**Wheeled waste oil drainer for car workshops**

**Who and why**
- Mechanics draining engine oil from cars on lifts. Open pans spill, and carrying them to the waste store is slow.

**What it must do**
- Roll under a raised car, catch the oil and let used filters drip off.
- Catching rim: down to 1,150 mm or lower, up to 1,500 mm or higher, set by hand and holding 15 kg.
- Opening at least 400 mm wide; catches 15 L even if the way to the tank is shut.
- Takes 50 L before emptying, and shows when it is nearly full.
- Empties in 10 minutes into an open 200 L drum, 880 mm high and 0.5 m away, leaving at most 2 L.
- Carries small hand tools and one long tool up to 40 mm across.

**Limits**
- Floor space 550 x 750 mm; 30 kg empty.
- Stands on a 5 degree slope, raised and with 10 L in the catcher.
- Pushed with up to 150 N; 150 N of filters and tools may land in the catcher.
- Oil up to 80 °C; wet, oily floors.

**Workshop services**
- No mains socket at the bay.
- Compressed air with a regulator and 7.2 mm couplings. Lines run at up to 10 bar, and someone will connect one unregulated.

**Rules**
- Pressure Equipment Directive 2014/68/EU: any vessel above 0.5 bar stays within 50 bar litres, so that it needs no CE marking under the directive.

**Business**
- 3,000 a year.
- Works cost 130 euros; tooling 150,000 euros in all.
- We are a garage equipment maker with machining, sheet, tube and welding shops and a paint line. Regional suppliers offer casting, forging, pressing, spinning, extrusion, plastics, rubber, plating and standard fittings.

The designer's answer:

**What it has to withstand**

1. **Weights and pushes.** I allow 570 N of oil and 270 N for the drainer, 840 N together. With the bowl up, its rim stands 1,664 mm high and the rear axle is 236 mm behind the tank's middle. A push at the rim tips the full drainer backward at 840 × 0.236 / 1.664 = 119 N and toward a rear wheel, 316 mm out, at 160 N, so the column need bear little more. Filters add 150 N, at worst at the grate's edge.

**Getting oil up into a drum without a socket**

2. **Air pressure in the tank.** A hand pump giving a quarter of a litre a turn needs 200 turns for 50 L, and is one more mechanism to buy. Air at 0.5 bar lifts oil 50,000 / (880 × 9.81) = 5.8 m, far above the drum, which leaves pressure for cold oil in the hose. The tank must then be a closed vessel.

3. **An unregulated line.** A safety valve opens at 0.7 bar. The valve should let out 11 g/s at a tenth over its setting. A 2.5 mm throttle would pass about 10 g/s from 10 bar, which leaves hardly a margin. The air therefore enters through a 2 mm throttle, which passes 10 × (2 / 2.5)² = 6.4 g/s.

**A tank that is also the column's garage**

4. **One tube that sinks into the tank.** The alternative is a telescope standing on the tank. For the brief's 350 mm of travel and 70 mm of guide it needs 420 mm above a crown at 652 mm. Valve, spigot and bowl add 268 mm, so the lowered rim stands at 1,340 mm, against 1,150 allowed. A single tube, 28 x 3 mm and 720 mm long, uses the tank's own depth and slides 627 mm. At the bottom its foot is 20 mm above the tank's floor.

5. **Two drawn cups.** The tank is 390 mm across, so wheels and castors fit outside it and its bottom can hang 40 mm above the floor. A rolled shell with two ends needs about 2.9 m of tight weld; two drawn cups need one girth of 1.2 m. I spend tooling money here. The steel is DC01, 1.5 mm thick: 0.7 bar gives 0.07 × 195 / 1.5 = 9 MPa round the wall and 0.07 × 600 / (2 × 1.5) = 14 MPa in the crown. The knuckles see more, and are to be proved by a pressure test. Going to 2 mm would add about 3.5 kg and pass the mass limit.

6. **A stiff root for the column.** The 160 N push puts 160 N m into the crown. A 140 x 4 mm plate inside spreads it from the neck into the dome. The tube sees about 113 MPa at the clamp and 101 MPa under its top thread, where only 1 mm of wall is left. With filters at the grate's edge as well, the thread's root reaches about 180 MPa.

**Holding an oily tube by hand**

7. **A slit ring in a cone.** A cross screw would dent the tube that the O-ring seals on. Instead, a hand nut on an M42 x 2 thread drives a slit acetal ring into a 5 degree cone. With greased faces (friction 0.1), 5 N m gives 1,150 N of thrust. On an oily tube (0.08) that holds 1,150 / (tan 10.7° + 0.08) × 0.08 = 340 N. So shallow a cone can stick, so a lip on the screw draws the ring 0.7 mm back out in half a turn. Without grease the ring holds only about 130 N, so a split collar with a quick-release lever grips the tube as well, on top of the hand nut.

8. **Ends of travel.** A snap ring at the tube's foot meets the sleeve at the top; the bowl valve meets the clamp collar at the bottom.

**Catching and letting down**

9. **Bowl.** It is 450 mm across and 188 mm high, in 1 mm steel, with a 31 degree cone and a step for the grate. It holds about 19 L, 6 L of it below the grate. A press tool would compete with the tank's for the budget, so the bowl is spun over a mandrel.

10. **Valve.** A G3/4 ball valve under the bowl closes the tank before air goes in. Its 19 mm bore, which the spigot shares, is the narrowest place between grate and tank.

**Leaving by the hose**

11. **Pick-up, hose and spout.** A bent tube reaches to 3 mm above the tank's floor. The way out is nowhere under 14 mm. The capped spout hangs on the handle with its tip above the tank's crown, so nothing runs out while the drainer rolls.

12. **Level.** A clear tube between two ports shows 16 to 57 L. I call 57 L full.

**Rolling and carrying**

13. **Wheels.** Two fixed 180 mm wheels run on a 20 mm axle; two 80 mm castors in front let the handle steer. A pedal on each castor locks its wheel and swivel. The castors sit on folded brackets outside the tank, 246 mm from its middle; at 228 mm the wheels would swivel only 5 mm clear of the tank and the pedals would strike it.

14. **Tools.** An ABS tray lies on the crown. Two loops on the tank's side, between outlet and castor, take the long tool, which stands on a floor under the lower one.

**How the pieces are made**
- Shells: drawn in two steps from blanks of about 760 mm, nearly twice the cup's diameter; ports pierced afterwards. The lower rim is belled to lead in the upper cup.
- Neck, bosses, spigot and hose tail: turned in weldable S235.
- Clamp sleeve and gland screw: free-cutting steel, since neither is welded.
- Brackets, axle beam, neck plate, doubler and loop floor: laser cut, bent where needed.
- Sockets, loops and hose hook: bent strip.
- Handle, spout and pick-up: bent tube. Spout hook: bent wire.
- Sliding tube: drawn tube, threaded and grooved. Axle: sawn bar.
- Grip ring: turned from acetal tube, then slit.
- Grate: turret punched.
- Tray: vacuum formed, which needs draft and round corners.
- Hand grip and spout cap: injection moulded, with cored walls.

**What is bought**
- Valves, fittings, wheels, castors, hose, gauge tube, seals, snap ring, clamp collar, fasteners and trim band. Pipe threads follow ISO 228.

**Order of assembly**
1. Weld outlet boss, pick-up tube and a gauge boss into the lower shell, and neck, plate and bosses into the upper; close the girth.
2. Weld on axle beam, axle, brackets, sockets, loops, loop floor and hose hook. Leak test, powder coat, stick on the band.
3. Fit wheels and castors, tray, air fittings and handle.
4. Build the column with its greased clamp, lower it into the tank and screw the sleeve to the neck.
5. Add clamp collar, valve, bowl and grate, then outlet elbow, hose, spout, gauge and cap.

**Check against the brief**
- Rim height (1,150 to 1,500 mm asked): met, 1,037 to 1,664 mm, of which the clamp collar on the hand nut takes 15 mm at the bottom. With the valve open, as it is for catching, the lowest is about 1,110 mm.
- Holding 15 kg: load and column come to about 210 N. The hand nut meets this by calculation only while thread and cone are greased: 340 N, or 240 N on a very slippery tube. Dry, it falls to about 130 N and **misses**. The service instructions must prescribe the grease. A forgotten greasing would drop the bowl, so the split collar has to hold the 210 N alone. At a friction of 0.08 its lever must pull the slit shut with 210 / (2π × 0.08) = 420 N; its hold on an oily tube is to be tested. Creep of the hot acetal ring is yet to be worked out.
- Opening and catch: met, 430 mm inside the lip and 19 L, for 400 mm and 15 L.
- Tank: met, 57 L at the top of the gauge, for 50 asked. The gauge tube still needs a full mark.
- Emptying time: estimated at about 5 minutes with cold oil; to be tested.
- Oil left: met by calculation. About 0.5 L lies below the pick-up's mouth, and up to 0.5 L can run back from the hose and 0.3 L from the sliding tube: 1.3 L of the 2 allowed.
- Reach: met. The hose is 1.7 m long; the straight line to the spout on the drum is about 0.75 m.
- Floor space: met, 493 x 649 mm of 550 x 750, or 504 mm wide with the castors' pedals turned outward.
- Mass: met by calculation, the pieces add up to about 27.1 kg of 30; to be weighed.
- Slope: met on a dry floor with the castors locked; without brakes the drainer would roll off. With 10 L in the raised bowl and the castors uphill, they carry about 0.35 of the weight, so their tyres need a friction of tan 5° / 0.35 = 0.25. Downhill they carry about 0.7 and need 0.13. The brakes' hold on an oily floor is to be tested; if they slip, the rear wheels need brakes too. Against tipping, it is estimated to stand to 11 degrees with 10 L in the raised bowl; to be tested.
- Push of 150 N: handle met at 86 of 235 MPa. With the rear wheels blocked the empty drainer **misses**: it tips at 270 × 0.236 / 0.79 = 81 N. The 100 mm of floor length still free would let the axle move back for 270 × 0.336 / 0.79 = 115 N, so the handle must also come down to about 0.6 m, or the buyer must agree that only rolling counts. The tank wall behind the handle's sockets, and at a castor bracket when a castor snags, is to be tested.
- Filters and tools, 150 N: met in the tube, at about 180 of 235 MPa with the tipping push on top; the thread's notch and a fall's jolt are to be worked out. The perforated grate loaded at its middle, the bowl's floor and the crown round the neck are to be tested.
- Oil at 80 °C: hose, gauge tube and seals to be tested. Common polyurethane tube is rated to about 60 °C, so the first two need a hotter grade.
- Pressure rule: met at the nominal setting, 0.7 × 66.7 L = 47 of 50 bar litres. A valve set at 0.75 bar would use it all, so the order must keep its tolerance below that.
- Workshop air: the 7.2 mm plug fits. An unregulated 10 bar line is held by calculation, 6.4 g/s in against 11 out, a flow that the valve's order must name; to be tested. The tank's air also leaves through the throttle as oil runs in, so filling is to be timed.
- Tools: met by the tray and the loops, 46 mm wide inside, for a tool up to about 700 mm long. A longer one must come out before the bowl is fully lowered. On the air coupling's side, and without the floor, a shank over about 340 mm would reach the hose.
- Cost: not costed; 130 euros apiece and 150,000 for tooling have to be checked before release. The spun bowl and single tank seam serve it; different dish radii on the two cups cost extra tooling.

**Weak spots still open**
- The open valve lever meets the hand nut in the last 75 mm down, so the valve must be shut before the bowl is fully lowered.
- The grate's 22 mm finger holes can let a small drain plug through to block the valve; lifting tabs must replace them.
- The bowl's doubler holds back about 8 mL of oil.
- Air let in with the bowl valve open and the tube's foot in oil throws hot oil out of the bowl. The two valves need an interlock, not in the model yet.

design.py (build123d, millimetres) builds the pieces and their assembly, and ends with product, the parts list, where each made piece names the folder of its shop programs. Its other words: bodies: what moves as one, the first standing still; joins: how the copies of a body hold; joints: a tree, each at 0 in the pose drawn; after: joints that move first; holds_by: the pair that keeps a setting, or hand, or load; stops: copies that meet at the end of a range; rolls: how it runs on the floor; cables: drawn only; order: each copy with the way it comes from, and how far; show: about six seconds of the product at work; comes_out: pulls right out; along: threaded on before the wire is fixed; in_place: wound, tied or threaded where it sits; carries: the load of its use; yearly: how many are made in a year; spec: the ratings, loads, sizes and flows of such a product. Part 1 of 2:

FILE: design.py
"""Wheeled waste oil drainer, 65 L: gravity filling through a bowl on a sliding tube, emptied by air at 0.5 bar."""
from math import asin, cos, degrees, hypot, radians, sin, sqrt, tan

from build123d import *


# Tank: two drawn cups with dished ends, lapped at the waist
TANK_R = 195
WALL = 1.5
KNUCKLE_R, CROWN_R, BOTTOM_R = 35, 600, 400
LOW_Z, HIGH_Z = 112, 594  # where the wall runs into the knuckles
SEAM_Z, LAP = 365, 12  # rim of the lower cup's bell; the weld fills its step, under the band
BELL_SEAT, BELL_MOUTH, BELL_SLOPE = 0.1, 0.75, 6  # play a side: the bell tapers, leads the upper cup in and rounds it up
BELL_SEAT_R, BELL_R = TANK_R + WALL + BELL_SEAT, TANK_R + WALL + BELL_MOUTH
BAND_Z, BAND_H, BAND_T = 360, 15, 3
PORT_PLAY = 0.3  # of a boss in its pierced hole

# Pipe threads to ISO 228: major diameter, pitch
G14, G12, G34 = (13.157, 1.337), (20.955, 1.814), (26.441, 1.814)

# Ports
AIR_BOSS_D, AIR_BOSS_H, AIR_BOSS_TOP = 22, 18, 643
# The throttle passes 6.4 g/s from a 10 bar line, and the safety valve lets out 11 at a tenth over its setting
INLET_H, INLET_DRILL, INLET_DEPTH, INLET_TAP, THROTTLE = 20, 11.8, 15, 12, 2
AIR_AT, SAFETY_AT = (146, 0), (122, -80)  # safety valve behind the tray's wall
AIR_RISE, AIR_TURN = 13, -80  # height and heading of the air valve's axis
AIR_ELBOW_L, AIR_VALVE_L, AIR_STEM = 20, 34, 15
OUTLET_Z, OUTLET_FACE = 135, 208
OUTLET_D, OUTLET_L, OUTLET_TAP, OUTLET_BORE = 30, 32, 18, 19.1
PICKUP_D, PICKUP_WALL, PICKUP_SEAT = 19, 1.5, 6  # reaches the bottom of the tank
PICKUP_RUN, PICKUP_DROP, PICKUP_ANGLE, PICKUP_BEND = 48, 112, 45, 36
ELBOW_REACH, ELBOW_HEX, TAIL_FROM, TAIL_TO = 16, 27, 61, 98

GAUGE_ZS, GAUGE_FACE, GAUGE_REACH, GAUGE_LEG = (180, 575), 200, 15, 24
GAUGE_D, GAUGE_BORE, GAUGE_SEAT = 10, 8, 16

# Neck and clamp: the gland screw drives a slit ring into the sleeve's cone
FINE = 2  # pitch of both clamp threads
NECK_D, NECK_BORE, NECK_Z, NECK_H = 48, 34, 640, 44
NECK_PLATE_D, NECK_PLATE_T = 140, 4  # spreads the column's bending into the crown from inside
NECK_NOSE_D, NECK_NOSE_H, NECK_THREAD, NECK_RING = 38, 2.4, 22, 3  # O-ring 38 x 3, squeezed 20%, which the sleeve's thread clears
SLEEVE_D, SLEEVE_Z, SLEEVE_H = 60, 662, 71
SLEEVE_LINES = (15, 32, 52)
SPANNER_D, SPANNER_DEPTH, SPANNER_POINT, SPANNER_Z = 6, 4, 5.8, 26  # for a DIN 1810 B pin spanner, at the back
SHOULDER_Z = NECK_Z + NECK_H - SLEEVE_Z
GUIDE_D, GUIDE_Z, STOP_ROOM = 28.2, 31.5, 33
SEAT_D, SEAT_Z, SEAT_H, TUBE_RING = 33.2, 35, 4, 3  # groove for an O-ring 28 x 3, squeezed 13%
CONE_ANGLE, CONE_D, CONE_Z, CONE_H, RELIEF = 5, 32.4, 41, 14, 4
RING_LIFT, RING_SLIT = 3, 5  # room under the ring as it wedges; the slit lets its head snap into the gland screw
RING_NECK_D, RING_NECK_H, RING_HEAD_D, RING_HEAD_H = 31.6, 2.8, 33.4, 2.6
WIPER_ZS, WIPER_W, WIPER_D = (3, 6.5, 10), 1, 29  # grooves in the ring's bore, which take up the oil film
LIP_D, LIP_H, LIP_GROOVE_D, LIP_GROOVE_H = 32, 2.5, 34, 4  # the lip draws the ring out of the cone as the screw is slackened
GLAND_D, GLAND_THREAD, GLAND_HEAD_D, GLAND_HEAD_H = 42, 16, 37, 14
GLAND_Z = SLEEVE_Z + CONE_Z + RING_LIFT + CONE_H
GRIP_Z = GLAND_Z + GLAND_THREAD
GRIP_H, GRIP_WALL, GRIP_DOME, GRIP_RISE, GRIP_HOLE = 17, 3, 320, 4, 30
LOBE_AT, LOBE_R, WAIST_R, GRIP_TURN = 50, 8, 28, 160
CLAMP_D, CLAMP_H = 44, 15  # split collar that grips the tube on top of the hand grip
LOOSEN = 180  # degrees that free the tube; with thread and cone greased, 5 N m on the grip holds 340 N on an oily tube

# Column
TUBE_D, TUBE_WALL, TUBE_Z, TUBE_L, TUBE_THREAD = 28, 3, 630, 720, 18
STOP_Z, STOP_T, STOP_D, STOP_GROOVE_D, STOP_GROOVE_W = 3, 1.5, 31.6, 27, 1.6  # snap ring SW 28 at the foot
VALVE_Z, VALVE_L, VALVE_STEM, VALVE_BORE, VALVE_TAP = 1337, 60, 28, 19, 13
LEVER_OUT, LEVER_L, LEVER_W = 50, 120, 19
SPIGOT_D, SPIGOT_H, SPIGOT_THREAD, SPIGOT_PILOT = 38, 20, 12, 30
SPIGOT_RELIEF, SPIGOT_RELIEF_D = 3, 23.8
BOWL_Z = VALVE_Z + VALVE_L + SPIGOT_H
BOWL_T, BOWL_H, BOWL_LIP_R, BOWL_R, BOWL_CORNER = 1, 188, 225, 216, 4
BOWL_FLOOR_R, BOWL_CONE_R, BOWL_CONE_H, BOWL_STEP_H = 60, 195, 82, 95
DOUBLER_D, DOUBLER_T = 110, 3  # stiffens the bowl's floor from inside
GRATE_R, GRATE_T, GRATE_HOLE, GRATE_PITCH, GRATE_BLOCK = 208, 1.5, 8, 15, 2
FINGER_D, FINGER_SPOTS = 22, [(-150, 0), (150, 0)]  # holes to lift the grate by
# The tank's depth bounds the stroke: the rim stands from 1037 to 1664 above the floor
COLUMN_UP = SLEEVE_Z + GUIDE_Z - (TUBE_Z + STOP_Z + STOP_T)
COLUMN_DOWN = GRIP_Z + GRIP_H + CLAMP_H + FINE * LOOSEN / 360 - VALVE_Z

# Tool tray: three pockets, and a low bay on the right for the air fittings
TRAY_Z, TRAY_H, TRAY_R, TRAY_WALL, TRAY_DRAFT, TRAY_EDGE = 618, 60, 187.5, 1.8, 5, 5
POCKET_IN, POCKET_OUT, POCKET_DEPTH, POCKET_CORNER, DIVIDER = 57, 167, 20, 30, 18
BAY_R, BAY_LIFT, BAY_FILLET, TRAY_HOLE, TRAY_PORT = 38, 6, 3, 52, 28

# Handle, sockets, loops
HANDLE_D, HANDLE_WALL, HANDLE_BEND = 18, 2.5, 36
HANDLE_X, HANDLE_Y, HANDLE_Z, HANDLE_LEG, HANDLE_REACH, HANDLE_H = 95, -202, 510, 175, 112, 280
STRAP_T, SOCKET_H, SOCKET_R = 2, 55, 9.4
SOCKET_Y = HANDLE_Y - HANDLE_D / 2 + SOCKET_R
SCREW_D, SCREW_L, SCREW_HOLE = 6, 20, 6.6  # screwed through both walls of the handle, in thread locker
LOOP_H, LOOP_R, LOOP_OUT, LOOP_TURN, LOOP_ZS = 20, 23, 221, -155, (479, 232)  # between outlet and castor
HOOK_R, HOOK_BACK, HOOK_LIP, HOOK_TURN, HOOK_Z = 12.5, 40, 15, 105, 490  # holds the hose up behind the tank

# Running gear
PLATE_T, PLATE_BEND = 4, 4
WHEEL_D, WHEEL_W, WHEEL_X, AXLE_Y, AXLE_D, AXLE_L = 180, 44, 210, 236, 20, 482
HUB_L, HUB_CAP_D, WASHER_T, AXLE_CHAMFER = 48, 38, 3, 1
BEAM_H, BEAM_LIP, BEAM_HUG = 36, 30, 125
BEAM_L = 2 * (WHEEL_X - HUB_L / 2 - WASHER_T)
# On these castors the empty drainer stands to 15 degrees, and to 11 with 10 L held back in the raised bowl
CASTOR_AT, CASTOR_TURN, CASTOR_H, CASTOR_D, CASTOR_W, CASTOR_TRAIL = 246, 50, 102, 80, 24, 34  # far enough out for the pedals to clear the tank
CASTOR_SWING = (124, 142)  # heading in which each wheel trails
STEM_L, STEM_WASHER, STEM_LOCK = 18, 2, 2.2
BRACKET_NOSE, BRACKET_SPLAY, STEM_HOLE = 23, 25, 10.5  # hole for the castor's M10 stem
CHEEK_FROM, CHEEK_SLANT, CHEEK_H = 1, 18, 12  # the bracket's sides are turned down and welded under the knuckle

# Hose and spout, 2 m together
HOSE_D, HOSE_BORE, FERRULE_T, FERRULE_L = 25, 19, 1, 34
CRIMP_D = 24  # inside the crimped ferrule and clips, which squeeze the hose's wall by a sixth
CLIP_W, CLIP_EAR, CLIP_ZS = 6, 4, (63, 88)
SPOUT_D, SPOUT_WALL, SPOUT_LEG, SPOUT_BEND, SPOUT_ANGLE, SPOUT_TIP = 19, 2, 134, 32, 165, 62
BARB_D, BARB_ROOT, BARB_L, BARB_LEAD, BARB_GROOVE, BARB_ZS = 20.5, 18.5, 32, 5, 4, (-24, -17, -10)  # the spout's hose tail lies inside the ferrule
COLLAR_D, COLLAR_FROM, COLLAR_TO, COLLAR_BORE = 23.5, -2, 4, 19.1
SPOUT_TURN, SPOUT_LEAN = 87, -4
PRONG_D, PRONG_UP, PRONG_RUN, PRONG_BEND, PRONG_ANGLE, PRONG_TIP = 6, 58, 16, 13, 85, 24
CAP_D, CAP_L, CAP_RIB, KNOB_D, KNOB_AT, KNOB_NECK = 25, 22, 3, 12, 15, 8
M20, SPOUT_THREAD = (20, 1.5), 16  # the cap screws onto the spout
CAP_DEPTH, CAP_BORE, KNOB_CORE = 19, 18.4, 4.5
SEAL_D, SEAL_T, SEAL_SQUEEZE = 19, 6, 1
CAP_ON = CAP_DEPTH - SEAL_T + SEAL_SQUEEZE  # how far the spout enters the cap

BASE = (Align.CENTER, Align.CENTER, Align.MIN)


def polar(r, angle):
    return r * cos(radians(angle)), r * sin(radians(angle))


def turned(points):
    """A solid about z from the corners (diameter, z) of its half section."""
    with BuildPart() as piece:
        with BuildSketch(Plane.XZ):
            with BuildLine():
                Polyline([(d / 2, z) for d, z in points], close=True)
            make_face()
        revolve()
    return piece.part


def ring(outer, bore, height):
    with BuildPart() as piece:
        Cylinder(outer / 2, height, align=BASE)
        Hole(bore / 2)
    return piece.part


def split_ring(outer, bore, height, gap):
    with BuildPart() as piece:
        add(ring(outer, bore, height))
        Box(outer, gap, height, align=(Align.MIN, Align.CENTER, Align.MIN), mode=Mode.SUBTRACT)
    return piece.part


def hexagon(across, low, high):
    with BuildPart() as piece:
        with BuildSketch(Plane.XY.offset(low)):
            RegularPolygon(across / 2, 6, major_radius=False)
        extrude(amount=high - low)
    return piece.part


def swept(path, d, wall=None):
    """Rod or tube along a centre line."""
    with BuildPart() as piece:
        with BuildSketch(Plane(path @ 0, z_dir=path % 0)):
            Circle(d / 2)
            if wall:
                Circle(d / 2 - wall, mode=Mode.SUBTRACT)
        sweep(path=path)
    return piece.part


def dish(end_r):
    """Depth of a dished end."""
    return end_r - sqrt((end_r - KNUCKLE_R) ** 2 - (TANK_R - KNUCKLE_R) ** 2)


def cup(end_r, inset, wall_points):
    """A solid cup, dish down, inset from the tank's outside; z = 0 where the knuckle meets the wall."""
    slope = degrees(asin((TANK_R - KNUCKLE_R) / (end_r - KNUCKLE_R)))
    knuckle, pole = Vector(TANK_R - KNUCKLE_R, 0) + Vector(polar(KNUCKLE_R - inset, slope - 90)), (0, inset - dish(end_r))
    with BuildPart() as piece:
        with BuildSketch(Plane.XZ):
            with BuildLine():
                RadiusArc(pole, knuckle, inset - end_r)
                RadiusArc(knuckle, (TANK_R - inset, 0), inset - KNUCKLE_R)
                Polyline((TANK_R - inset, 0), *[(r - inset, z) for r, z in wall_points], (0, wall_points[-1][1]), pole)
            make_face()
        revolve()
    return piece.part


CROWN_CENTRE = HIGH_Z + dish(CROWN_R) - CROWN_R
LOWER_H, UPPER_H = SEAM_Z - LOW_Z, HIGH_Z - SEAM_Z + LAP
LOWER_WALL = [(TANK_R, LOWER_H - LAP - BELL_SLOPE), (BELL_SEAT_R, LOWER_H - LAP), (BELL_R, LOWER_H)]
UPPER_WALL = [(TANK_R, UPPER_H)]
UPPER_PORTS = [(NECK_D, 0, 0)] + [(AIR_BOSS_D, x, -y) for x, y in (AIR_AT, SAFETY_AT)]  # the cup is fitted dish up
UPPER_WALL_PORT = (AIR_BOSS_D, HIGH_Z - GAUGE_ZS[1], 1)
LOWER_WALL_PORTS = [(OUTLET_D, OUTLET_Z - LOW_Z, -1), (AIR_BOSS_D, GAUGE_ZS[0] - LOW_Z, 1)]


def wall_port(d, z, side):
    """A pierced hole through the wall on the +x or the -x side."""
    with BuildPart() as port:
        with BuildSketch(Plane.YZ):
            with Locations((0, z)):
                Circle((d + PORT_PLAY) / 2)
        extrude(amount=side * BELL_R)
    return port.part


def make_lower_shell():
    with BuildPart() as shell:
        add(cup(BOTTOM_R, 0, LOWER_WALL))
        add(cup(BOTTOM_R, WALL, LOWER_WALL), mode=Mode.SUBTRACT)
        add([wall_port(*port) for port in LOWER_WALL_PORTS], mode=Mode.SUBTRACT)
    return shell.part


def make_upper_shell():
    with BuildPart() as shell:
        add(cup(CROWN_R, 0, UPPER_WALL))
        add(cup(CROWN_R, WALL, UPPER_WALL), mode=Mode.SUBTRACT)
        for d, x, y in UPPER_PORTS:
            with Locations((x, y)):
                Hole((d + PORT_PLAY) / 2)
        add(wall_port(*UPPER_WALL_PORT), mode=Mode.SUBTRACT)
    return shell.part


def make_band():
    """Its back lies on the bell's taper."""
    low, high = [(BELL_R + (BAND_Z + z - SEAM_Z) * (BELL_R - BELL_SEAT_R) / LAP, z) for z in (-BAND_H / 2, BAND_H / 2)]
    with BuildPart() as band:
        with BuildSketch(Plane.XZ):
            with BuildLine():
                back = Polyline((low[0] + 1, low[1]), low, high, (high[0] + 1, high[1]))
                ThreePointArc(back @ 1, ((low[0] + high[0]) / 2 + BAND_T, 0), back @ 0)
            make_face()
        revolve()
    return band.part


NECK_TOP = NECK_H - NECK_NOSE_H
NECK_RELIEF = NECK_TOP - NECK_THREAD
NECK_OUTSIDE = [(NECK_NOSE_D - 1, NECK_H), (NECK_NOSE_D, NECK_H - 0.5), (NECK_NOSE_D, NECK_TOP), (NECK_D - 2, NECK_TOP), (NECK_D, NECK_TOP - 1), (NECK_D, 0)]


def make_neck():
    """M48 x 2 outside; an O-ring lies round the nose."""
    return turned([(NECK_BORE, NECK_H), *NECK_OUTSIDE, (NECK_BORE, 0)])


def make_neck_plate():
    return ring(NECK_PLATE_D, NECK_D + PORT_PLAY, NECK_PLATE_T)


def make_air_boss():
    """Tapped G1/4; the face is z = 0."""
    with BuildPart() as boss:
        with Locations((0, 0, -AIR_BOSS_H)):
            Cylinder(AIR_BOSS_D / 2, AIR_BOSS_H, align=BASE)
        chamfer(boss.edges().sort_by(Axis.Z)[-1], 1)
        Hole(G14[0] / 2)
    return boss.part


INLET_POINT = INLET_DEPTH + (INLET_DRILL - THROTTLE) / 2 * tan(radians(20))


def make_inlet_boss():
    """Tapped G1/4 from the face, z = 0; the air enters the tank through the throttle in its floor."""
    return turned([(AIR_BOSS_D - 2, 0), (AIR_BOSS_D, -1), (AIR_BOSS_D, -INLET_H), (THROTTLE, -INLET_H), (THROTTLE, -INLET_POINT),
                   (INLET_DRILL, -INLET_DEPTH), (INLET_DRILL, -INLET_TAP), (G14[0], -INLET_TAP), (G14[0], 0)])


def make_outlet_boss():
    """Tapped G1/2 from the face, z = 0; the pick-up tube sits in the far end."""
    with BuildPart() as boss:
        with Locations((0, 0, -OUTLET_L)):
            Cylinder(OUTLET_D / 2, OUTLET_L, align=BASE)
        chamfer(boss.edges().sort_by(Axis.Z)[-1], 1)
        CounterBoreHole(OUTLET_BORE / 2, G12[0] / 2, OUTLET_TAP)
    return boss.part


def pickup_path():
    with BuildLine() as path:
        FilletPolyline((0, 0), (PICKUP_RUN, 0), Vector(PICKUP_RUN, 0) + Vector(polar(PICKUP_DROP, -PICKUP_ANGLE)), radius=PICKUP_BEND)
    return path.wire()


def make_pickup_tube():
    return swept(pickup_path(), PICKUP_D, PICKUP_WALL)


def cone_d(height):
    """The cone's diameter at a height above its floor."""
    return CONE_D + 2 * height * tan(radians(CONE_ANGLE))


SLEEVE_UPPER_BORE = [(GLAND_D + 2, SLEEVE_H), (GLAND_D, SLEEVE_H - 1), (GLAND_D, CONE_Z + CONE_H), (cone_d(CONE_H), CONE_Z + CONE_H), (CONE_D, CONE_Z), (GUIDE_D, CONE_Z)]
SLEEVE_LOWER_BORE = [(NECK_D + 2, 0), (NECK_D, 1), (NECK_D, SHOULDER_Z), (STOP_ROOM, SHOULDER_Z), (STOP_ROOM, GUIDE_Z), (GUIDE_D, GUIDE_Z)]


def make_clamp_sleeve():
    """M48 x 2 below, then room for the stop ring, the tube's guide with the O-ring's groove, the cone, and M42 x 2 above."""
    with BuildPart() as sleeve:
        add(turned([(SLEEVE_D - 2, 0), (SLEEVE_D, 1), (SLEEVE_D, SLEEVE_H - 1), (SLEEVE_D - 2, SLEEVE_H), *SLEEVE_UPPER_BORE, *SLEEVE_LOWER_BORE[::-1]]))
        with Locations((0, 0, SEAT_Z)):
            Cylinder(SEAT_D / 2, SEAT_H, align=BASE, mode=Mode.SUBTRACT)
        with Locations(*[(0, 0, z) for z in SLEEVE_LINES]):
            add(ring(SLEEVE_D + 1, SLEEVE_D - 1, 2), mode=Mode.SUBTRACT)
        with Locations(Location((0, SLEEVE_D / 2, SPANNER_Z), (-90, 0, 0))):
            add(turned([(0, 0), (SPANNER_D, 0), (SPANNER_D, -SPANNER_DEPTH), (0, -SPANNER_POINT)]), mode=Mode.SUBTRACT)
    return sleeve.part


RING_HEAD_Z = CONE_H + RING_NECK_H
RING_H = RING_HEAD_Z + RING_HEAD_H
RING_CONE = [(cone_d(RING_LIFT), 0), (cone_d(RING_LIFT + CONE_H), CONE_H)]
RING_HEAD = [(RING_HEAD_D, RING_HEAD_Z), (RING_HEAD_D, RING_HEAD_Z + 1), (RING_NECK_D, RING_H)]


def make_grip_ring():
    """Slit cone, drawn as it grips. The gland screw presses on its shoulder and pulls on its head, which the tube keeps from springing out."""
    with BuildPart() as grip:
        add(turned([(TUBE_D, 0), *RING_CONE, (RING_NECK_D, CONE_H), (RING_NECK_D, RING_HEAD_Z), *RING_HEAD, (TUBE_D, RING_H)]))
        with Locations(*[(0, 0, z) for z in WIPER_ZS]):
            Cylinder(WIPER_D / 2, WIPER_W, align=BASE, mode=Mode.SUBTRACT)
        Box(TUBE_D, RING_SLIT, RING_H, align=(Align.MIN, Align.CENTER, Align.MIN), mode=Mode.SUBTRACT)
    return grip.part


GLAND_L = GLAND_THREAD + GLAND_HEAD_H
GLAND_HEAD = [(GLAND_HEAD_D, GLAND_L), (GLAND_HEAD_D, GLAND_THREAD + 1), (GLAND_HEAD_D + 2, GLAND_THREAD), (GLAND_D, GLAND_THREAD)]


def make_gland_screw():
    """M42 x 2; the head lies in the hand grip, and the tip is recessed for the grip ring's head."""
    with BuildPart() as gland:
        # The head's knurl is drawn plain
        add(turned([(LIP_D, 0), (GLAND_D - 3, 0), (GLAND_D, 1.5), *GLAND_HEAD[::-1], (GUIDE_D, GLAND_L), (GUIDE_D, LIP_H), (LIP_D, LIP_H)]))
        with Locations((0, 0, LIP_H)):
            Cylinder(LIP_GROOVE_D / 2, LIP_GROOVE_H, align=BASE, mode=Mode.SUBTRACT)
    return gland.part

def lobes(inset):
    """The three-lobed body of the hand grip under its domed top."""
    flank = (LOBE_AT**2 + WAIST_R**2 - LOBE_AT * WAIST_R - LOBE_R**2) / (LOBE_AT + 2 * LOBE_R - 2 * WAIST_R)
    with BuildPart() as body:
        with BuildSketch():
            with BuildLine():
                for turn in (0, 120, 240):
                    tips = [Vector(polar(LOBE_AT, turn + a)) for a in (0, 120)]
                    hollows = [Vector(polar(WAIST_R + flank, turn + a)) for a in (-60, 60)]
                    a, b, c = [t + (h - t).normalized() * (LOBE_R - inset) for t, h in ((tips[0], hollows[0]), (tips[0], hollows[1]), (tips[1], hollows[1]))]
                    ThreePointArc(a, polar(LOBE_AT + LOBE_R - inset, turn), b)
                    ThreePointArc(b, polar(WAIST_R - inset, turn + 60), c)
            make_face()
        extrude(amount=GRIP_H, taper=2)
        with BuildSketch(Plane.XZ):
            with BuildLine():
                rim = LOBE_AT + LOBE_R + 1
                top = Polyline((rim, GRIP_H - inset - (rim - GLAND_D / 2) ** 2 / GRIP_DOME), (rim, 0), (0, 0), (0, GRIP_H - inset), (GLAND_D / 2, GRIP_H - inset))
                TangentArc(top @ 1, top @ 0, tangent=(1, 0))
            make_face()
        revolve(mode=Mode.INTERSECT)
        fillet([e for e in body.edges() if e.bounding_box().min.Z > 1 and e.bounding_box().max.Z < GRIP_H - inset - 0.01], GRIP_WALL + 1 - inset)
    return body.part

def under_lobes():
    """All below the grip's underside, which rises toward the tips."""
    start, tip = 2 * WAIST_R + 10, 2 * (LOBE_AT + LOBE_R + 1)
    return turned([(0, -30), (0, 0), (start, 0), (tip, GRIP_RISE), (2 * tip, GRIP_RISE), (2 * tip, -30)])


def grip_hollow():
    """What is cored out of the lobes from below, round the hub."""
    hub, roof = GLAND_HEAD_D / 2 + GRIP_WALL, GRIP_H - GRIP_WALL
    with BuildPart() as hollow:
        add(lobes(GRIP_WALL))
        with BuildSketch(Plane.XZ):
            with BuildLine():
                root = FilletPolyline((hub, 0), (hub + 0.3, roof - 1), (hub + 3, roof + 1), radius=1.5)
                Polyline(root @ 1, (0, roof + 1), (0, 0), (hub, 0))
            make_face()
        revolve(mode=Mode.SUBTRACT)
    return hollow.part


def grip_hole():
    return turned([(0, GLAND_HEAD_H - 1), (GRIP_HOLE, GLAND_HEAD_H - 1), (GRIP_HOLE + 0.3, GRIP_H + 1), (0, GRIP_H + 1)])


def make_hand_grip():
    with BuildPart() as grip:
        add(lobes(0))
        add([grip_hollow(), under_lobes(), grip_hole()], mode=Mode.SUBTRACT)
        with Locations((0, 0, -GLAND_THREAD)):
            add(turned([(0, GLAND_L), *GLAND_HEAD[:-1], (0, GLAND_THREAD)]), mode=Mode.SUBTRACT)
    return grip.part


def make_clamp_collar():
    """Split toward +x, where the lever's bolt pinches it; the bore is drawn eased, as the tube slides."""
    with BuildPart() as collar:
        Cylinder(CLAMP_D / 2, CLAMP_H, align=BASE)
        Box(32, 20, CLAMP_H, align=(Align.MIN, Align.CENTER, Align.MIN))
        Hole(GUIDE_D / 2)
        Box(CLAMP_D, 2, CLAMP_H, align=(Align.MIN, Align.CENTER, Align.MIN), mode=Mode.SUBTRACT)
        with Locations(Location((27, 0, CLAMP_H / 2), (90, 0, 0))):
            Cylinder(2.5, 19)
        with Locations((32, 9, 2)):
            Box(10, 19, CLAMP_H - 4, align=(Align.MAX, Align.MIN, Align.MIN))
        with Locations((32, 23, 2)):
            Box(62, 5, CLAMP_H - 4, align=(Align.MAX, Align.MIN, Align.MIN))
    return collar.part


TUBE_BORE = TUBE_D - 2 * TUBE_WALL
TUBE_TOP = [(G34[0] - 2.4, TUBE_L), (G34[0], TUBE_L - 1.2), (G34[0], TUBE_L - TUBE_THREAD), (TUBE_D, TUBE_L - TUBE_THREAD - 3)]


def make_sliding_tube():
    """G3/4 at the top, with a lead-in for the O-ring; a groove for the stop ring at the foot."""
    with BuildPart() as tube:
        add(turned([(TUBE_BORE, TUBE_L), *TUBE_TOP, (TUBE_D, 1), (TUBE_D - 2, 0), (TUBE_BORE, 0)]))
        with Locations((0, 0, STOP_Z)):
            add(ring(STOP_D, STOP_GROOVE_D, STOP_GROOVE_W), mode=Mode.SUBTRACT)
    return tube.part


def make_stop_ring():
    return split_ring(STOP_D, STOP_GROOVE_D, STOP_T, 3)


def make_o_ring(bore, cord):
    with BuildPart() as seal:
        Torus((bore + cord) / 2, cord / 2)
    return seal.part


def make_bowl_valve():
    """G3/4 female at both ends; the origin is the ball's centre and the stem points to -x."""
    low, high = -VALVE_STEM, VALVE_L - VALVE_STEM
    with BuildPart() as valve:
        Cylinder(18, 30)
        add(hexagon(31, low, high), rotation=(0, 0, 30))
        with Locations((0, 0, high - 5)):
            Cylinder(18, 5, align=BASE)
        with BuildSketch(Plane.YZ):
            Circle(9)
        extrude(amount=-29)
        with BuildSketch(Plane.YZ):
            Circle(4.5)
        extrude(amount=-29, mode=Mode.SUBTRACT)
        Sphere(15, mode=Mode.SUBTRACT)
        Hole(VALVE_BORE / 2)
        with Locations((0, 0, low), (0, 0, high - VALVE_TAP)):
            Cylinder(G34[0] / 2, VALVE_TAP, align=BASE, mode=Mode.SUBTRACT)
    return valve.part


def make_bowl_valve_lever():
    """Ball, stem, nut and lever."""
    with BuildPart() as lever:
        Sphere(14.9)
        with BuildSketch(Plane.YZ):
            Circle(4.4)
        extrude(amount=-40)
        Hole(VALVE_BORE / 2)
        with BuildSketch(Plane.XZ):
            with BuildLine():
                FilletPolyline((-30.5, 10), (-30.5, -15), (-LEVER_OUT, -34), (-LEVER_OUT, 12 - LEVER_L), radius=5)
            trace(line_width=2.5)
        extrude(amount=LEVER_W / 2 - 1.5, both=True)
        add(Rot(Y=-90) * hexagon(13, 31, 37))
    return lever.part


def make_lever_sleeve():
    with BuildPart() as sleeve:
        with BuildSketch(Plane.YZ.offset(-LEVER_OUT)):
            with Locations((0, -(LEVER_L + 32) / 2)):
                RectangleRounded(LEVER_W, LEVER_L - 32, 6)
        extrude(amount=3, both=True)
        fillet(sleeve.edges().filter_by(Plane.YZ), 2)
        add(make_bowl_valve_lever(), mode=Mode.SUBTRACT)
    return sleeve.part


SPIGOT_TIP, SPIGOT_TOP = -SPIGOT_H - SPIGOT_THREAD, BOWL_T + DOUBLER_T
SPIGOT_OUTSIDE = [(G34[0] - 3, SPIGOT_TIP), (G34[0], SPIGOT_TIP + 1.5), (G34[0], -SPIGOT_H), (SPIGOT_D - 2, -SPIGOT_H), (SPIGOT_D, 1 - SPIGOT_H), (SPIGOT_D, 0)]


def make_spigot():
    """G3/4 below; the pilot rises from z = 0 through the bowl's floor and the doubler."""
    with BuildPart() as spigot:
        add(turned([(VALVE_BORE, SPIGOT_TIP), *SPIGOT_OUTSIDE, (SPIGOT_PILOT, 0), (SPIGOT_PILOT, SPIGOT_TOP), (VALVE_BORE, SPIGOT_TOP)]))
        with Locations((0, 0, -SPIGOT_H - SPIGOT_RELIEF)):
            add(ring(SPIGOT_D, SPIGOT_RELIEF_D, SPIGOT_RELIEF), mode=Mode.SUBTRACT)
    return spigot.part


def bowl_inside():
    """The inner face, from the centre hole to the lip."""
    step, top = BOWL_STEP_H + BOWL_T, BOWL_H
    with BuildLine() as line:
        FilletPolyline((SPIGOT_PILOT / 2 + 0.1, BOWL_T), (BOWL_FLOOR_R, BOWL_T), (BOWL_CONE_R - BOWL_T, BOWL_CONE_H), (BOWL_CONE_R - BOWL_T + 0.5, step),
                       (BOWL_R - BOWL_T - 1, step), (BOWL_R - BOWL_T, top), (BOWL_LIP_R, top), radius=BOWL_CORNER + BOWL_T)
    return line.wire()


def make_bowl():
    with BuildPart() as bowl:
        with BuildSketch(Plane.XZ):
            with BuildLine():
                add(bowl_inside())
                offset(amount=BOWL_T, side=Side.RIGHT)
            make_face()
        revolve()
    return bowl.part


def make_bowl_doubler():
    return ring(DOUBLER_D, SPIGOT_PILOT + PORT_PLAY, DOUBLER_T)


def grate_blocks():
    """Middles of the square groups of holes that lie inside the bowl's step."""
    step, corner = GRATE_BLOCK * GRATE_PITCH, (GRATE_BLOCK - 1) * GRATE_PITCH / 2
    spots = [(i * step, j * step) for j in range(-6, 7) for i in range(-6, 7)]
    return [(x, y) for x, y in spots if hypot(abs(x) + corner, abs(y) + corner) < BOWL_CONE_R and (x, y) not in FINGER_SPOTS]


def make_grate():
    with BuildPart() as grate:
        with Locations(*grate_blocks()), GridLocations(GRATE_PITCH, GRATE_PITCH, GRATE_BLOCK, GRATE_BLOCK) as spots:
            holes = [Wire.make_circle(GRATE_HOLE / 2, Plane(spot.position)) for spot in spots]
        extrude(Face(Wire.make_circle(GRATE_R), holes), amount=GRATE_T)
        with Locations(*FINGER_SPOTS):
            Hole(FINGER_D / 2)
    return grate.part


def quarter(turn, back):
    """A quarter of the plane about the heading turn, its sides set back from the diagonals."""
    return Rot(Z=turn) * Pos(back * sqrt(2), 0) * Rot(Z=-45) * Rectangle(2 * TANK_R, 2 * TANK_R, align=Align.MIN, mode=Mode.PRIVATE)


def tray_form(inset):
    """The solid under the tray's top face, or with inset under its lower face."""
    top = Plane.XY.offset(TRAY_H - inset)
    with BuildPart() as form:
        Cone(TRAY_R - inset, TRAY_R - inset - (TRAY_H - inset) * tan(radians(TRAY_DRAFT)), TRAY_H - inset, align=BASE)
        for turn in (90, 180, 270):
            with BuildSketch(top) as pocket:
                Circle(POCKET_OUT + inset)
                Circle(POCKET_IN - inset, mode=Mode.SUBTRACT)
                add(quarter(turn, DIVIDER / 2 - inset), mode=Mode.INTERSECT)
                fillet(pocket.vertices(), POCKET_CORNER + inset)
            extrude(amount=-POCKET_DEPTH, taper=TRAY_DRAFT, mode=Mode.SUBTRACT)
        fillet(form.edges().filter_by_position(Axis.Z, top.origin.Z - POCKET_DEPTH - 0.1, top.origin.Z - POCKET_DEPTH + 0.1), TRAY_EDGE + inset)
        with BuildPart(mode=Mode.SUBTRACT) as room:
            with BuildSketch(top) as bay:
                Circle(BAY_R + inset)
                add(quarter(0, DIVIDER / 2 - inset))
                Circle(TANK_R + 20, mode=Mode.INTERSECT)
                fillet([v for v in bay.vertices() if abs(v.Y) > 1 and v.X < POCKET_IN], 2 * TRAY_EDGE - inset)
            extrude(amount=-TRAY_H - 20, taper=TRAY_DRAFT)
            with Locations((0, 0, CROWN_CENTRE - TRAY_Z)):
                Sphere(CROWN_R + BAY_LIFT - inset, rotation=(90, 0, 0), mode=Mode.SUBTRACT)
            fillet([e for e in room.faces().filter_by(GeomType.SPHERE).edges() if hypot(*tuple(e @ 0.5)[:2]) < TRAY_R], BAY_FILLET + inset)
        corners = [e for e in form.edges() if e.bounding_box().size.Z > TRAY_H / 2 and abs(e.center().Y) > POCKET_OUT / 2 and e.center().X > 0]
        fillet(corners, 2 * TRAY_EDGE - inset)
        fillet(form.faces().sort_by(Axis.Z)[-1].edges(), TRAY_EDGE - inset)
    return form.part


def make_tool_tray():
    with BuildPart() as tray:
        add(tray_form(0))
        add(tray_form(TRAY_WALL), mode=Mode.SUBTRACT)
        Hole(TRAY_HOLE / 2)
        with Locations(AIR_AT, SAFETY_AT):
            Hole(TRAY_PORT / 2)
    return tray.part


def handle_path():
    side = [(0, 0), (0, HANDLE_LEG), (-HANDLE_REACH, HANDLE_H)]
    with BuildLine() as path:
        FilletPolyline(*[(-HANDLE_X, y, z) for y, z in side], *[(HANDLE_X, y, z) for y, z in side[::-1]], radius=HANDLE_BEND)
    return path.wire()


def make_handle():
    with BuildPart() as handle:
        add(swept(handle_path(), HANDLE_D, HANDLE_WALL))
        with BuildSketch(Plane.XZ):
            with Locations((-HANDLE_X, SOCKET_H / 2), (HANDLE_X, SOCKET_H / 2)):
                Circle(SCREW_D / 2)
        extrude(amount=HANDLE_D, both=True, mode=Mode.SUBTRACT)
    return handle.part


def strap(r, legs, height):
    """A U of strip about the origin, its crown toward -y; legs: the lengths on the -x and the +x side."""
    with BuildPart() as piece:
        with BuildSketch():
            Circle(r + STRAP_T)
            Circle(r, mode=Mode.SUBTRACT)
            split(bisect_by=Plane.XZ)
            with Locations((-r - STRAP_T / 2, legs[0] / 2)):
                Rectangle(STRAP_T, legs[0])
            with Locations((r + STRAP_T / 2, legs[1] / 2)):
                Rectangle(STRAP_T, legs[1])
        extrude(amount=height / 2, both=True)
    return piece.part


def to_wall(x):
    """How far from the tank's middle its wall is, along a line x off centre."""
    return sqrt(TANK_R**2 - x**2)


SOCKET_LEGS = [-SOCKET_Y - to_wall(x) for x in (HANDLE_X - SOCKET_R - STRAP_T, HANDLE_X + SOCKET_R)]
LOOP_LEGS = [LOOP_OUT - to_wall(LOOP_R)] * 2


def make_handle_socket():
    with BuildPart() as socket:
        add(strap(SOCKET_R, SOCKET_LEGS, SOCKET_H))
        with Locations(Plane.XZ):
            Hole(SCREW_HOLE / 2)
    return socket.part


def make_side_loop():
    return strap(LOOP_R, LOOP_LEGS, LOOP_H)


def make_loop_floor():
    """The long tool stands on it; a small hole lets water out."""
    with BuildPart() as floor:
        Cylinder(LOOP_R + STRAP_T, STRAP_T, align=BASE)
        Box(2 * (LOOP_R + STRAP_T), LOOP_R + STRAP_T, STRAP_T, align=(Align.CENTER, Align.MIN, Align.MIN))
        Hole(3)
    return floor.part


def make_hose_hook():
    return strap(HOOK_R, (HOOK_BACK, HOOK_LIP), LOOP_H)


def tank_r(z):
    """The tank's radius at a height on its lower knuckle."""
    return TANK_R - KNUCKLE_R + sqrt(KNUCKLE_R**2 - (LOW_Z - z) ** 2)


BEAM_BACK = AXLE_D / 2 + PLATE_T
BEAM_Z = WHEEL_D / 2 + BEAM_BACK - BEAM_H / 2


def make_axle_beam():
    """A channel, open to the front; the axle lies in its upper corner, where it is stitched to the flange that hugs the tank."""
    with BuildPart() as beam:
        with BuildSketch(Plane.YZ):
            mid, back = (BEAM_H - PLATE_T) / 2, BEAM_BACK - PLATE_T / 2
            with BuildLine():
                FilletPolyline((BEAM_BACK - BEAM_LIP, -mid), (back, -mid), (back, mid), (to_wall(BEAM_HUG) - AXLE_Y, mid), radius=PLATE_BEND + PLATE_T / 2)
            trace(line_width=PLATE_T)
        extrude(amount=BEAM_L / 2, both=True)
        with BuildSketch():
            with Locations((0, -AXLE_Y)):
                Circle(tank_r(BEAM_Z + BEAM_H / 2))
            Polygon((BEAM_L / 2, BEAM_BACK - BEAM_LIP), (BEAM_HUG + 10, to_wall(BEAM_HUG) - AXLE_Y), (BEAM_L / 2, to_wall(BEAM_HUG) - AXLE_Y), align=None)
            mirror(about=Plane.YZ)
        extrude(amount=BEAM_H, mode=Mode.SUBTRACT)
    return beam.part


def make_axle():
    with BuildPart() as axle:
        Cylinder(AXLE_D / 2, AXLE_L)
        chamfer(axle.edges().filter_by(GeomType.CIRCLE), AXLE_CHAMFER)
    return axle.part


CHEEK = Rot(Z=180 + BRACKET_SPLAY) * Pos(Y=BRACKET_NOSE)  # where a side's bend begins: x runs toward the tank, y outward


def cheek_reach(out, z):
    """How far along a side of the bracket the tank is, out from the start of the bend and z above the plate's underside."""
    along, across = polar(CASTOR_AT, BRACKET_SPLAY)
    return along - sqrt(tank_r(CASTOR_H + z) ** 2 - (across + BRACKET_NOSE + out) ** 2)


CHEEK_TO = cheek_reach(0, PLATE_T)


def bracket_plate():
    root, apex = (CHEEK * Pos(X=CHEEK_TO)).position, BRACKET_NOSE / sin(radians(BRACKET_SPLAY))
    with BuildSketch() as plate:
        Polygon((root.X, root.Y), (apex, 0), (root.X, -root.Y), align=None)
        fillet(plate.vertices().sort_by(Axis.X)[-1], BRACKET_NOSE)
        with Locations((-CASTOR_AT, 0)):
            Circle(tank_r(CASTOR_H + PLATE_T), mode=Mode.SUBTRACT)
        Circle(STEM_HOLE / 2, mode=Mode.SUBTRACT)
    return plate.sketch


def bracket_cheek():
    """A side below its bend, y downward; its end follows the knuckle."""
    with BuildSketch() as cheek:
        with BuildLine():
            end = ThreePointArc([(cheek_reach(PLATE_BEND, -PLATE_BEND - y), y) for y in (0, CHEEK_H / 2, CHEEK_H)])
            Polyline(end @ 1, (CHEEK_FROM + CHEEK_SLANT, CHEEK_H), (CHEEK_FROM, 0), end @ 0)
        make_face()
    return cheek.sketch


def make_castor_bracket():
    """A tapered channel about the castor's stem, open below; plate and sides hug the tank."""
    below = CHEEK * Pos(Z=-PLATE_BEND)
    with BuildPart() as bracket:
        extrude(bracket_plate(), PLATE_T)
        with BuildSketch(Plane(below * Plane.YZ.offset(CHEEK_FROM).location)):
            Circle(PLATE_BEND + PLATE_T)
            Circle(PLATE_BEND, mode=Mode.SUBTRACT)
            Rectangle(PLATE_BEND + PLATE_T, PLATE_BEND + PLATE_T, align=Align.MIN, mode=Mode.INTERSECT)
        extrude(amount=CHEEK_TO - CHEEK_FROM)
        with BuildSketch(Plane(below * Pos(Y=PLATE_BEND) * Rot(X=-90))):
            add(bracket_cheek())
        extrude(amount=PLATE_T)
        mirror(about=Plane.XZ)
    return bracket.part


def make_wheel():
    """Solid rubber tyre on a ribbed centre with a plain bore."""
    with BuildPart() as wheel:
        Cylinder(WHEEL_D / 2, WHEEL_W)
        fillet(wheel.edges().filter_by(GeomType.CIRCLE), 12)
        with Locations((0, 0, WHEEL_W / 2), (0, 0, -WHEEL_W / 2)):
            Torus(64, 1.5, mode=Mode.SUBTRACT)
        with Locations((0, 0, 6), (0, 0, -6)):
            Torus(WHEEL_D / 2, 1, mode=Mode.SUBTRACT)
        with BuildSketch(Plane.XY.offset(3)):
            Circle(54)
            Circle(19, mode=Mode.SUBTRACT)
            with PolarLocations(36, 10):
                Rectangle(40, 4, mode=Mode.SUBTRACT)
        pockets = extrude(amount=WHEEL_W, mode=Mode.SUBTRACT)
        add(pockets.mirror(Plane.XY), mode=Mode.SUBTRACT)
        Cylinder(18, HUB_L)
        Hole(AXLE_D / 2 + 0.15)
    return wheel.part


def make_hub_cap():
    """A thin dome on a spring washer whose teeth bite into the axle."""
    with BuildPart() as cap:
        Cylinder(HUB_CAP_D / 2, 12, align=BASE)
        fillet(cap.edges().sort_by(Axis.Z)[-1], 9)
        offset(amount=-0.5, openings=cap.faces().sort_by(Axis.Z)[0])
        add(turned([(HUB_CAP_D - 1, 0), (26, 0), (AXLE_D - 0.09, 2), (AXLE_D - 0.09, 2.5), (26, 0.5), (HUB_CAP_D - 1, 0.5)]))
        with PolarLocations(AXLE_D / 2, 6):
            Box(6, 1.5, 6, mode=Mode.SUBTRACT)
    return cap.part


def make_castor_stem():
    """Top race with its M10 stem; z = 0 bears under the bracket."""
    return turned([(0, STEM_L), (10, STEM_L), (10, 0), (36, 0), (42, -3), (42, -6), (12, -6), (12, -12.2), (24, -12.2), (24, -15), (0, -15)])


def make_castor_fork():
    """The wheel trails toward +x, under the brake's pedal."""
    hub = (CASTOR_TRAIL, CASTOR_D / 2 - CASTOR_H)
    with BuildPart() as fork:
        with BuildSketch(Plane.XZ) as cheek:
            Polygon((-20, -9), (-14, -45), (hub[0] - 4, hub[1] - 13), (hub[0] + 14, hub[1] - 4), (20, -22), (20, -9), align=None)
            fillet(cheek.vertices().sort_by(Axis.Y)[:4], 9)
        extrude(amount=CASTOR_W / 2 + 4, both=True)
        with Locations((15, 0, -12)):
            Box(66, CASTOR_W + 4, CASTOR_H, align=(Align.CENTER, Align.CENTER, Align.MAX), mode=Mode.SUBTRACT)
        with Locations((0, 0, -12)):
            Cylinder(21, 5.9, align=BASE)
        Hole(6.1)
        with Locations(Location((hub[0], 0, hub[1]), (90, 0, 0))):
            Cylinder(4, CASTOR_W + 8)
            add([hexagon(13, CASTOR_W / 2 + 4, CASTOR_W / 2 + 9), hexagon(13, -CASTOR_W / 2 - 9, -CASTOR_W / 2 - 4)])
        # The pedal is drawn released, clear of the tyre
        with BuildSketch(Plane.XZ):
            with BuildLine():
                FilletPolyline((10, -19), (46, -19), (92, -41), radius=5)
            trace(line_width=3)
        extrude(amount=CASTOR_W / 2 + 4, both=True)
    return fork.part


def make_castor_wheel():
    side = CASTOR_W / 2
    return turned([(8.2, -side - 1.8), (20, -side - 1.8), (54, 1 - side), (54, 4 - side), (62, 4 - side), (62, side - 4), (54, side - 4), (54, side - 1), (20, side + 1.8), (8.2, side + 1.8)])


def make_castor_tyre():
    with BuildPart() as tyre:
        add(ring(CASTOR_D, 62, CASTOR_W).translate((0, 0, -CASTOR_W / 2)))
        fillet(tyre.edges().filter_by(GeomType.CIRCLE).sort_by(SortBy.RADIUS)[-2:], 7)
    return tyre.part


def make_outlet_elbow():
    """G1/2 male toward +x, a 19 mm hose tail upward."""
    # The tail's barbs are drawn plain
    with BuildPart() as elbow:
        add(turned([(0, -12), (19, -12), (23, -9), (23, TAIL_FROM), (HOSE_BORE, TAIL_FROM), (HOSE_BORE, TAIL_TO), (0, TAIL_TO)]))
        add(hexagon(24, ELBOW_HEX, TAIL_FROM))
        with BuildSketch(Plane.YZ):
            Circle(G12[0] / 2)
        extrude(amount=ELBOW_REACH + 12)
        with BuildSketch(Plane.YZ):
            Circle(7)
        extrude(amount=ELBOW_REACH + 12, mode=Mode.SUBTRACT)
        with Locations((0, 0, -7)):
            Cylinder(7.5, TAIL_TO + 7, align=BASE, mode=Mode.SUBTRACT)
    return elbow.part


def make_hose_clip():
    """Its ear, toward -x, is pinched shut with pincers."""
    with BuildPart() as clip:
        Cylinder(CRIMP_D / 2 + FERRULE_T, CLIP_W, align=BASE)
        Box(CRIMP_D / 2 + CLIP_EAR, CLIP_W, CLIP_W, align=(Align.MAX, Align.CENTER, Align.MIN))
        Hole(CRIMP_D / 2)
    return clip.part

def make_gauge_elbow():
    """A swivelling G1/4 stud toward -x, and a push-in socket upward."""
    # The collet and the seal that grip the tube are not drawn
    with BuildPart() as elbow:
        add(turned([(0, -8), (12, -8), (16, -6), (16, GAUGE_LEG), (0, GAUGE_LEG)]))
        add(Rot(Y=-90) * turned([(0, 0), (G14[0], 0), (G14[0], GAUGE_REACH + 8), (0, GAUGE_REACH + 8)]))
        add(Rot(Y=-90) * hexagon(17, GAUGE_REACH - 6, GAUGE_REACH))
        with BuildSketch(Plane.YZ):
            Circle(3.5)
        extrude(amount=-GAUGE_REACH - 8, mode=Mode.SUBTRACT)
        with Locations((0, 0, GAUGE_LEG)):
            CounterBoreHole(GAUGE_BORE / 2, GAUGE_D / 2, GAUGE_SEAT, GAUGE_LEG + 4)
    return elbow.part


def make_gauge_tube():
    return ring(GAUGE_D, GAUGE_BORE, GAUGE_ZS[1] - GAUGE_ZS[0] - 2 * (GAUGE_LEG - GAUGE_SEAT))


def make_air_elbow():
    """G1/4 male downward, G1/4 female toward +x."""
    with BuildPart() as elbow:
        add(turned([(0, 10), (14, 10), (19, 7), (19, -10), (G14[0], -10), (G14[0], -AIR_RISE - 9), (0, -AIR_RISE - 9)]))
        add(Rot(Y=90) * hexagon(17, 0, AIR_ELBOW_L))
        add(Rot(Y=90) * turned([(0, 0), (7, 0), (7, AIR_ELBOW_L - 10), (G14[0], AIR_ELBOW_L - 10), (G14[0], AIR_ELBOW_L), (0, AIR_ELBOW_L)]), mode=Mode.SUBTRACT)
        with Locations((0, 0, 4)):
            Cylinder(4, 3 * AIR_RISE, align=(Align.CENTER, Align.CENTER, Align.MAX), mode=Mode.SUBTRACT)
    return elbow.part


def make_air_valve():
    """Mini ball valve along z: G1/4 male below z = 0, G1/4 female above, the stem toward -x."""
    with BuildPart() as valve:
        add(hexagon(20, 0, AIR_VALVE_L), rotation=(0, 0, 30))
        with Locations((0, 0, -9)):
            Cylinder(G14[0] / 2, 9, align=BASE)
        Hole(3.5)
        with Locations((0, 0, AIR_VALVE_L - 10)):
            Cylinder(G14[0] / 2, 10, align=BASE, mode=Mode.SUBTRACT)
        with Locations((0, 0, AIR_STEM)):
            Sphere(7, mode=Mode.SUBTRACT)
            Cylinder(2.5, 12, rotation=(0, -90, 0), align=BASE, mode=Mode.SUBTRACT)
    return valve.part


def make_air_valve_lever():
    with BuildPart() as lever:
        Sphere(6.9)
        Cylinder(2.4, 12, rotation=(0, -90, 0), align=BASE)
        Hole(3.5)
        with BuildSketch(Plane.YZ.offset(-10.5)):
            with Locations((0, 8)):
                SlotOverall(34, 11, rotation=90)
        extrude(amount=-13, taper=6)
    return lever.part


def make_air_plug():
    """Quick-coupling plug, 7.2 mm series, G1/4 male."""
    with BuildPart() as plug:
        add(turned([(0, -9), (G14[0], -9), (G14[0], 0), (12, 0), (12, 13), (9.5, 14), (9.5, 17), (12, 18), (12, 20), (10, 21), (10, 26), (0, 26)]))
        add(hexagon(15, 0, 6))
        Hole(3.5)
    return plug.part

def make_safety_valve():
    """G1/4 male."""
    with BuildPart() as valve:
        add(turned([(7, -9), (G14[0], -9), (G14[0], 0), (14, 0), (14, 17), (16, 17), (16, 22), (0, 22), (0, 4), (7, 4)]))
        add(hexagon(17, 0, 6) - Cylinder(3.5, 8, mode=Mode.PRIVATE))
    return valve.part


def hook_path(leg, bend, angle, tip):
    """Up z, then over toward +x."""
    with BuildLine(Plane.XZ) as path:
        Line((0, 0), (0, leg))
        arc = JernArc((0, leg), (0, 1), bend, -angle)
        Line(arc @ 1, arc @ 1 + (arc % 1) * tip)
    return path.wire()


SPOUT_PATH = hook_path(SPOUT_LEG, SPOUT_BEND, SPOUT_ANGLE, SPOUT_TIP)
SPOUT_END = Pos(SPOUT_PATH @ 1) * Rot(Y=SPOUT_ANGLE)
PRONG_PATH = hook_path(PRONG_RUN, PRONG_BEND, PRONG_ANGLE, PRONG_TIP)


SPOUT_BORE = SPOUT_D - 2 * SPOUT_WALL
BARB_OUTSIDE = [(BARB_ROOT, -BARB_L), (BARB_D, BARB_LEAD - BARB_L), (BARB_D, COLLAR_FROM), (COLLAR_D, COLLAR_FROM), (COLLAR_D, COLLAR_TO)]


def make_spout():
    """M20 x 1.5 is rolled on the tip."""
    with BuildPart() as spout:
        add(swept(SPOUT_PATH, SPOUT_D, SPOUT_WALL))
        with Locations(SPOUT_END * Pos(Z=-SPOUT_THREAD)):
            add(ring(M20[0], SPOUT_BORE, SPOUT_THREAD))
    return spout.part


def make_hose_tail():
    """Serrated for a 19 mm hose; the spout's end sits in its collar, at z = 0."""
    with BuildPart() as tail:
        add(turned([(SPOUT_BORE, -BARB_L), *BARB_OUTSIDE, (COLLAR_BORE, COLLAR_TO), (COLLAR_BORE, 0), (SPOUT_BORE, 0)]))
        with Locations(*[(0, 0, z) for z in BARB_ZS]):
            add(ring(COLLAR_D, BARB_ROOT, BARB_GROOVE), mode=Mode.SUBTRACT)
    return tail.part


def make_spout_hook():
    """Wire welded to the handle's side; the spout's crook hangs on it, between the handle and the wire's raised end."""
    return swept(PRONG_PATH, PRONG_D)


CAP_CORE = [(0, KNOB_AT + 2), (KNOB_CORE - 0.4, KNOB_AT + 2), (KNOB_CORE, 0), (CAP_BORE, 0), (CAP_BORE + 0.35, -CAP_DEPTH)]
CAP_TAP = CAP_DEPTH - 2.5


def cap_outside():
    """Two ribs to turn it by; the tether's loop turns on the knob's neck."""
    with BuildPart() as cap:
        with Locations((0, 0, -CAP_DEPTH)):
            Cylinder(CAP_D / 2, CAP_L, align=BASE)
        fillet(cap.edges().sort_by(Axis.Z)[-1], 3)
        with BuildSketch(Plane.YZ):
            with Locations((0, -CAP_DEPTH / 2)):
                RectangleRounded(CAP_D + 2 * CAP_RIB, CAP_DEPTH - 4, CAP_RIB)
        extrude(amount=CAP_RIB / 2, both=True)
        Cylinder(KNOB_NECK / 2, KNOB_AT, align=BASE)
        with Locations((0, 0, KNOB_AT)):
            Sphere(KNOB_D / 2)
    return cap.part


def make_spout_cap():
    """Tapped M20 x 1.5; the seal lies on its floor, z = 0."""
    with BuildPart() as cap:
        add(cap_outside())
        add(turned([*CAP_CORE, (0, -CAP_DEPTH)]), mode=Mode.SUBTRACT)
        with Locations((0, 0, -CAP_DEPTH)):
            Cylinder(M20[0] / 2, CAP_TAP, align=BASE, mode=Mode.SUBTRACT)
    return cap.part


def make_cap_seal():
    with BuildPart() as seal:
        Cylinder(SEAL_D / 2, SEAL_T, align=BASE)
    return seal.part


# Places that several pieces share
NECK_PLATE_Z = CROWN_CENTRE + sqrt((CROWN_R - WALL) ** 2 - (NECK_PLATE_D / 2) ** 2) - NECK_PLATE_T
PICKUP = Pos(OUTLET_L - OUTLET_FACE - PICKUP_SEAT, 0, OUTLET_Z) * Rot(X=90)
ELBOW = Pos(-OUTLET_FACE - ELBOW_REACH, 0, OUTLET_Z)
AIR = Pos(*AIR_AT, AIR_BOSS_TOP + AIR_RISE) * Rot(Z=AIR_TURN)
AIR_VALVE = AIR * Pos(X=AIR_ELBOW_L) * Rot(Y=90)
BALL = Pos(Z=VALVE_Z + VALVE_STEM)
HOOK = Rot(Z=HOOK_TURN) * Pos(TANK_R + STRAP_T + HOOK_R, 0, HOOK_Z)
GAUGE_ELBOWS = [Pos(GAUGE_FACE + GAUGE_REACH, 0, z) * Rot(X=turn) for z, turn in zip(GAUGE_ZS, (0, 180))]
PRONG = Pos(HANDLE_X + HANDLE_D / 2, HANDLE_Y - PRONG_UP * HANDLE_REACH / (HANDLE_H - HANDLE_LEG), HANDLE_Z + HANDLE_LEG + PRONG_UP)
CROOK_Z = SPOUT_LEG + SPOUT_BEND - (SPOUT_D + PRONG_D) / 2  # where the wire passes under the spout's crook
SPOUT = PRONG * Pos(X=PRONG_RUN) * Rot(Y=SPOUT_LEAN) * Rot(Z=SPOUT_TURN) * Pos(-SPOUT_BEND, 0, -CROOK_Z)
CAP = SPOUT * SPOUT_END * Pos(Z=CAP_DEPTH - CAP_ON)
BRACKETS = [Rot(Z=turn) * Pos(CASTOR_AT, 0, CASTOR_H) for turn in (CASTOR_TURN - 180, -CASTOR_TURN)]
FORKS = [Pos(b.position) * Rot(Z=swing) for b, swing in zip(BRACKETS, CASTOR_SWING)]
ROLLERS = [f * Pos(CASTOR_TRAIL, 0, CASTOR_D / 2 - CASTOR_H) * Rot(X=90) for f in FORKS]
AXLE_ENDS = [Pos(0, AXLE_Y, WHEEL_D / 2) * Rot(Y=way) for way in (-90, 90)]
SOCKETS = [Pos(x, SOCKET_Y, HANDLE_Z + SOCKET_H / 2) * Rot(Y=turn) for x, turn in ((-HANDLE_X, 180), (HANDLE_X, 0))]


def point(place, x=0, y=0, z=0):
    return (place * Pos(x, y, z)).position


def heading(place, x=0, y=0, z=0):
    return point(place, x, y, z) - place.position
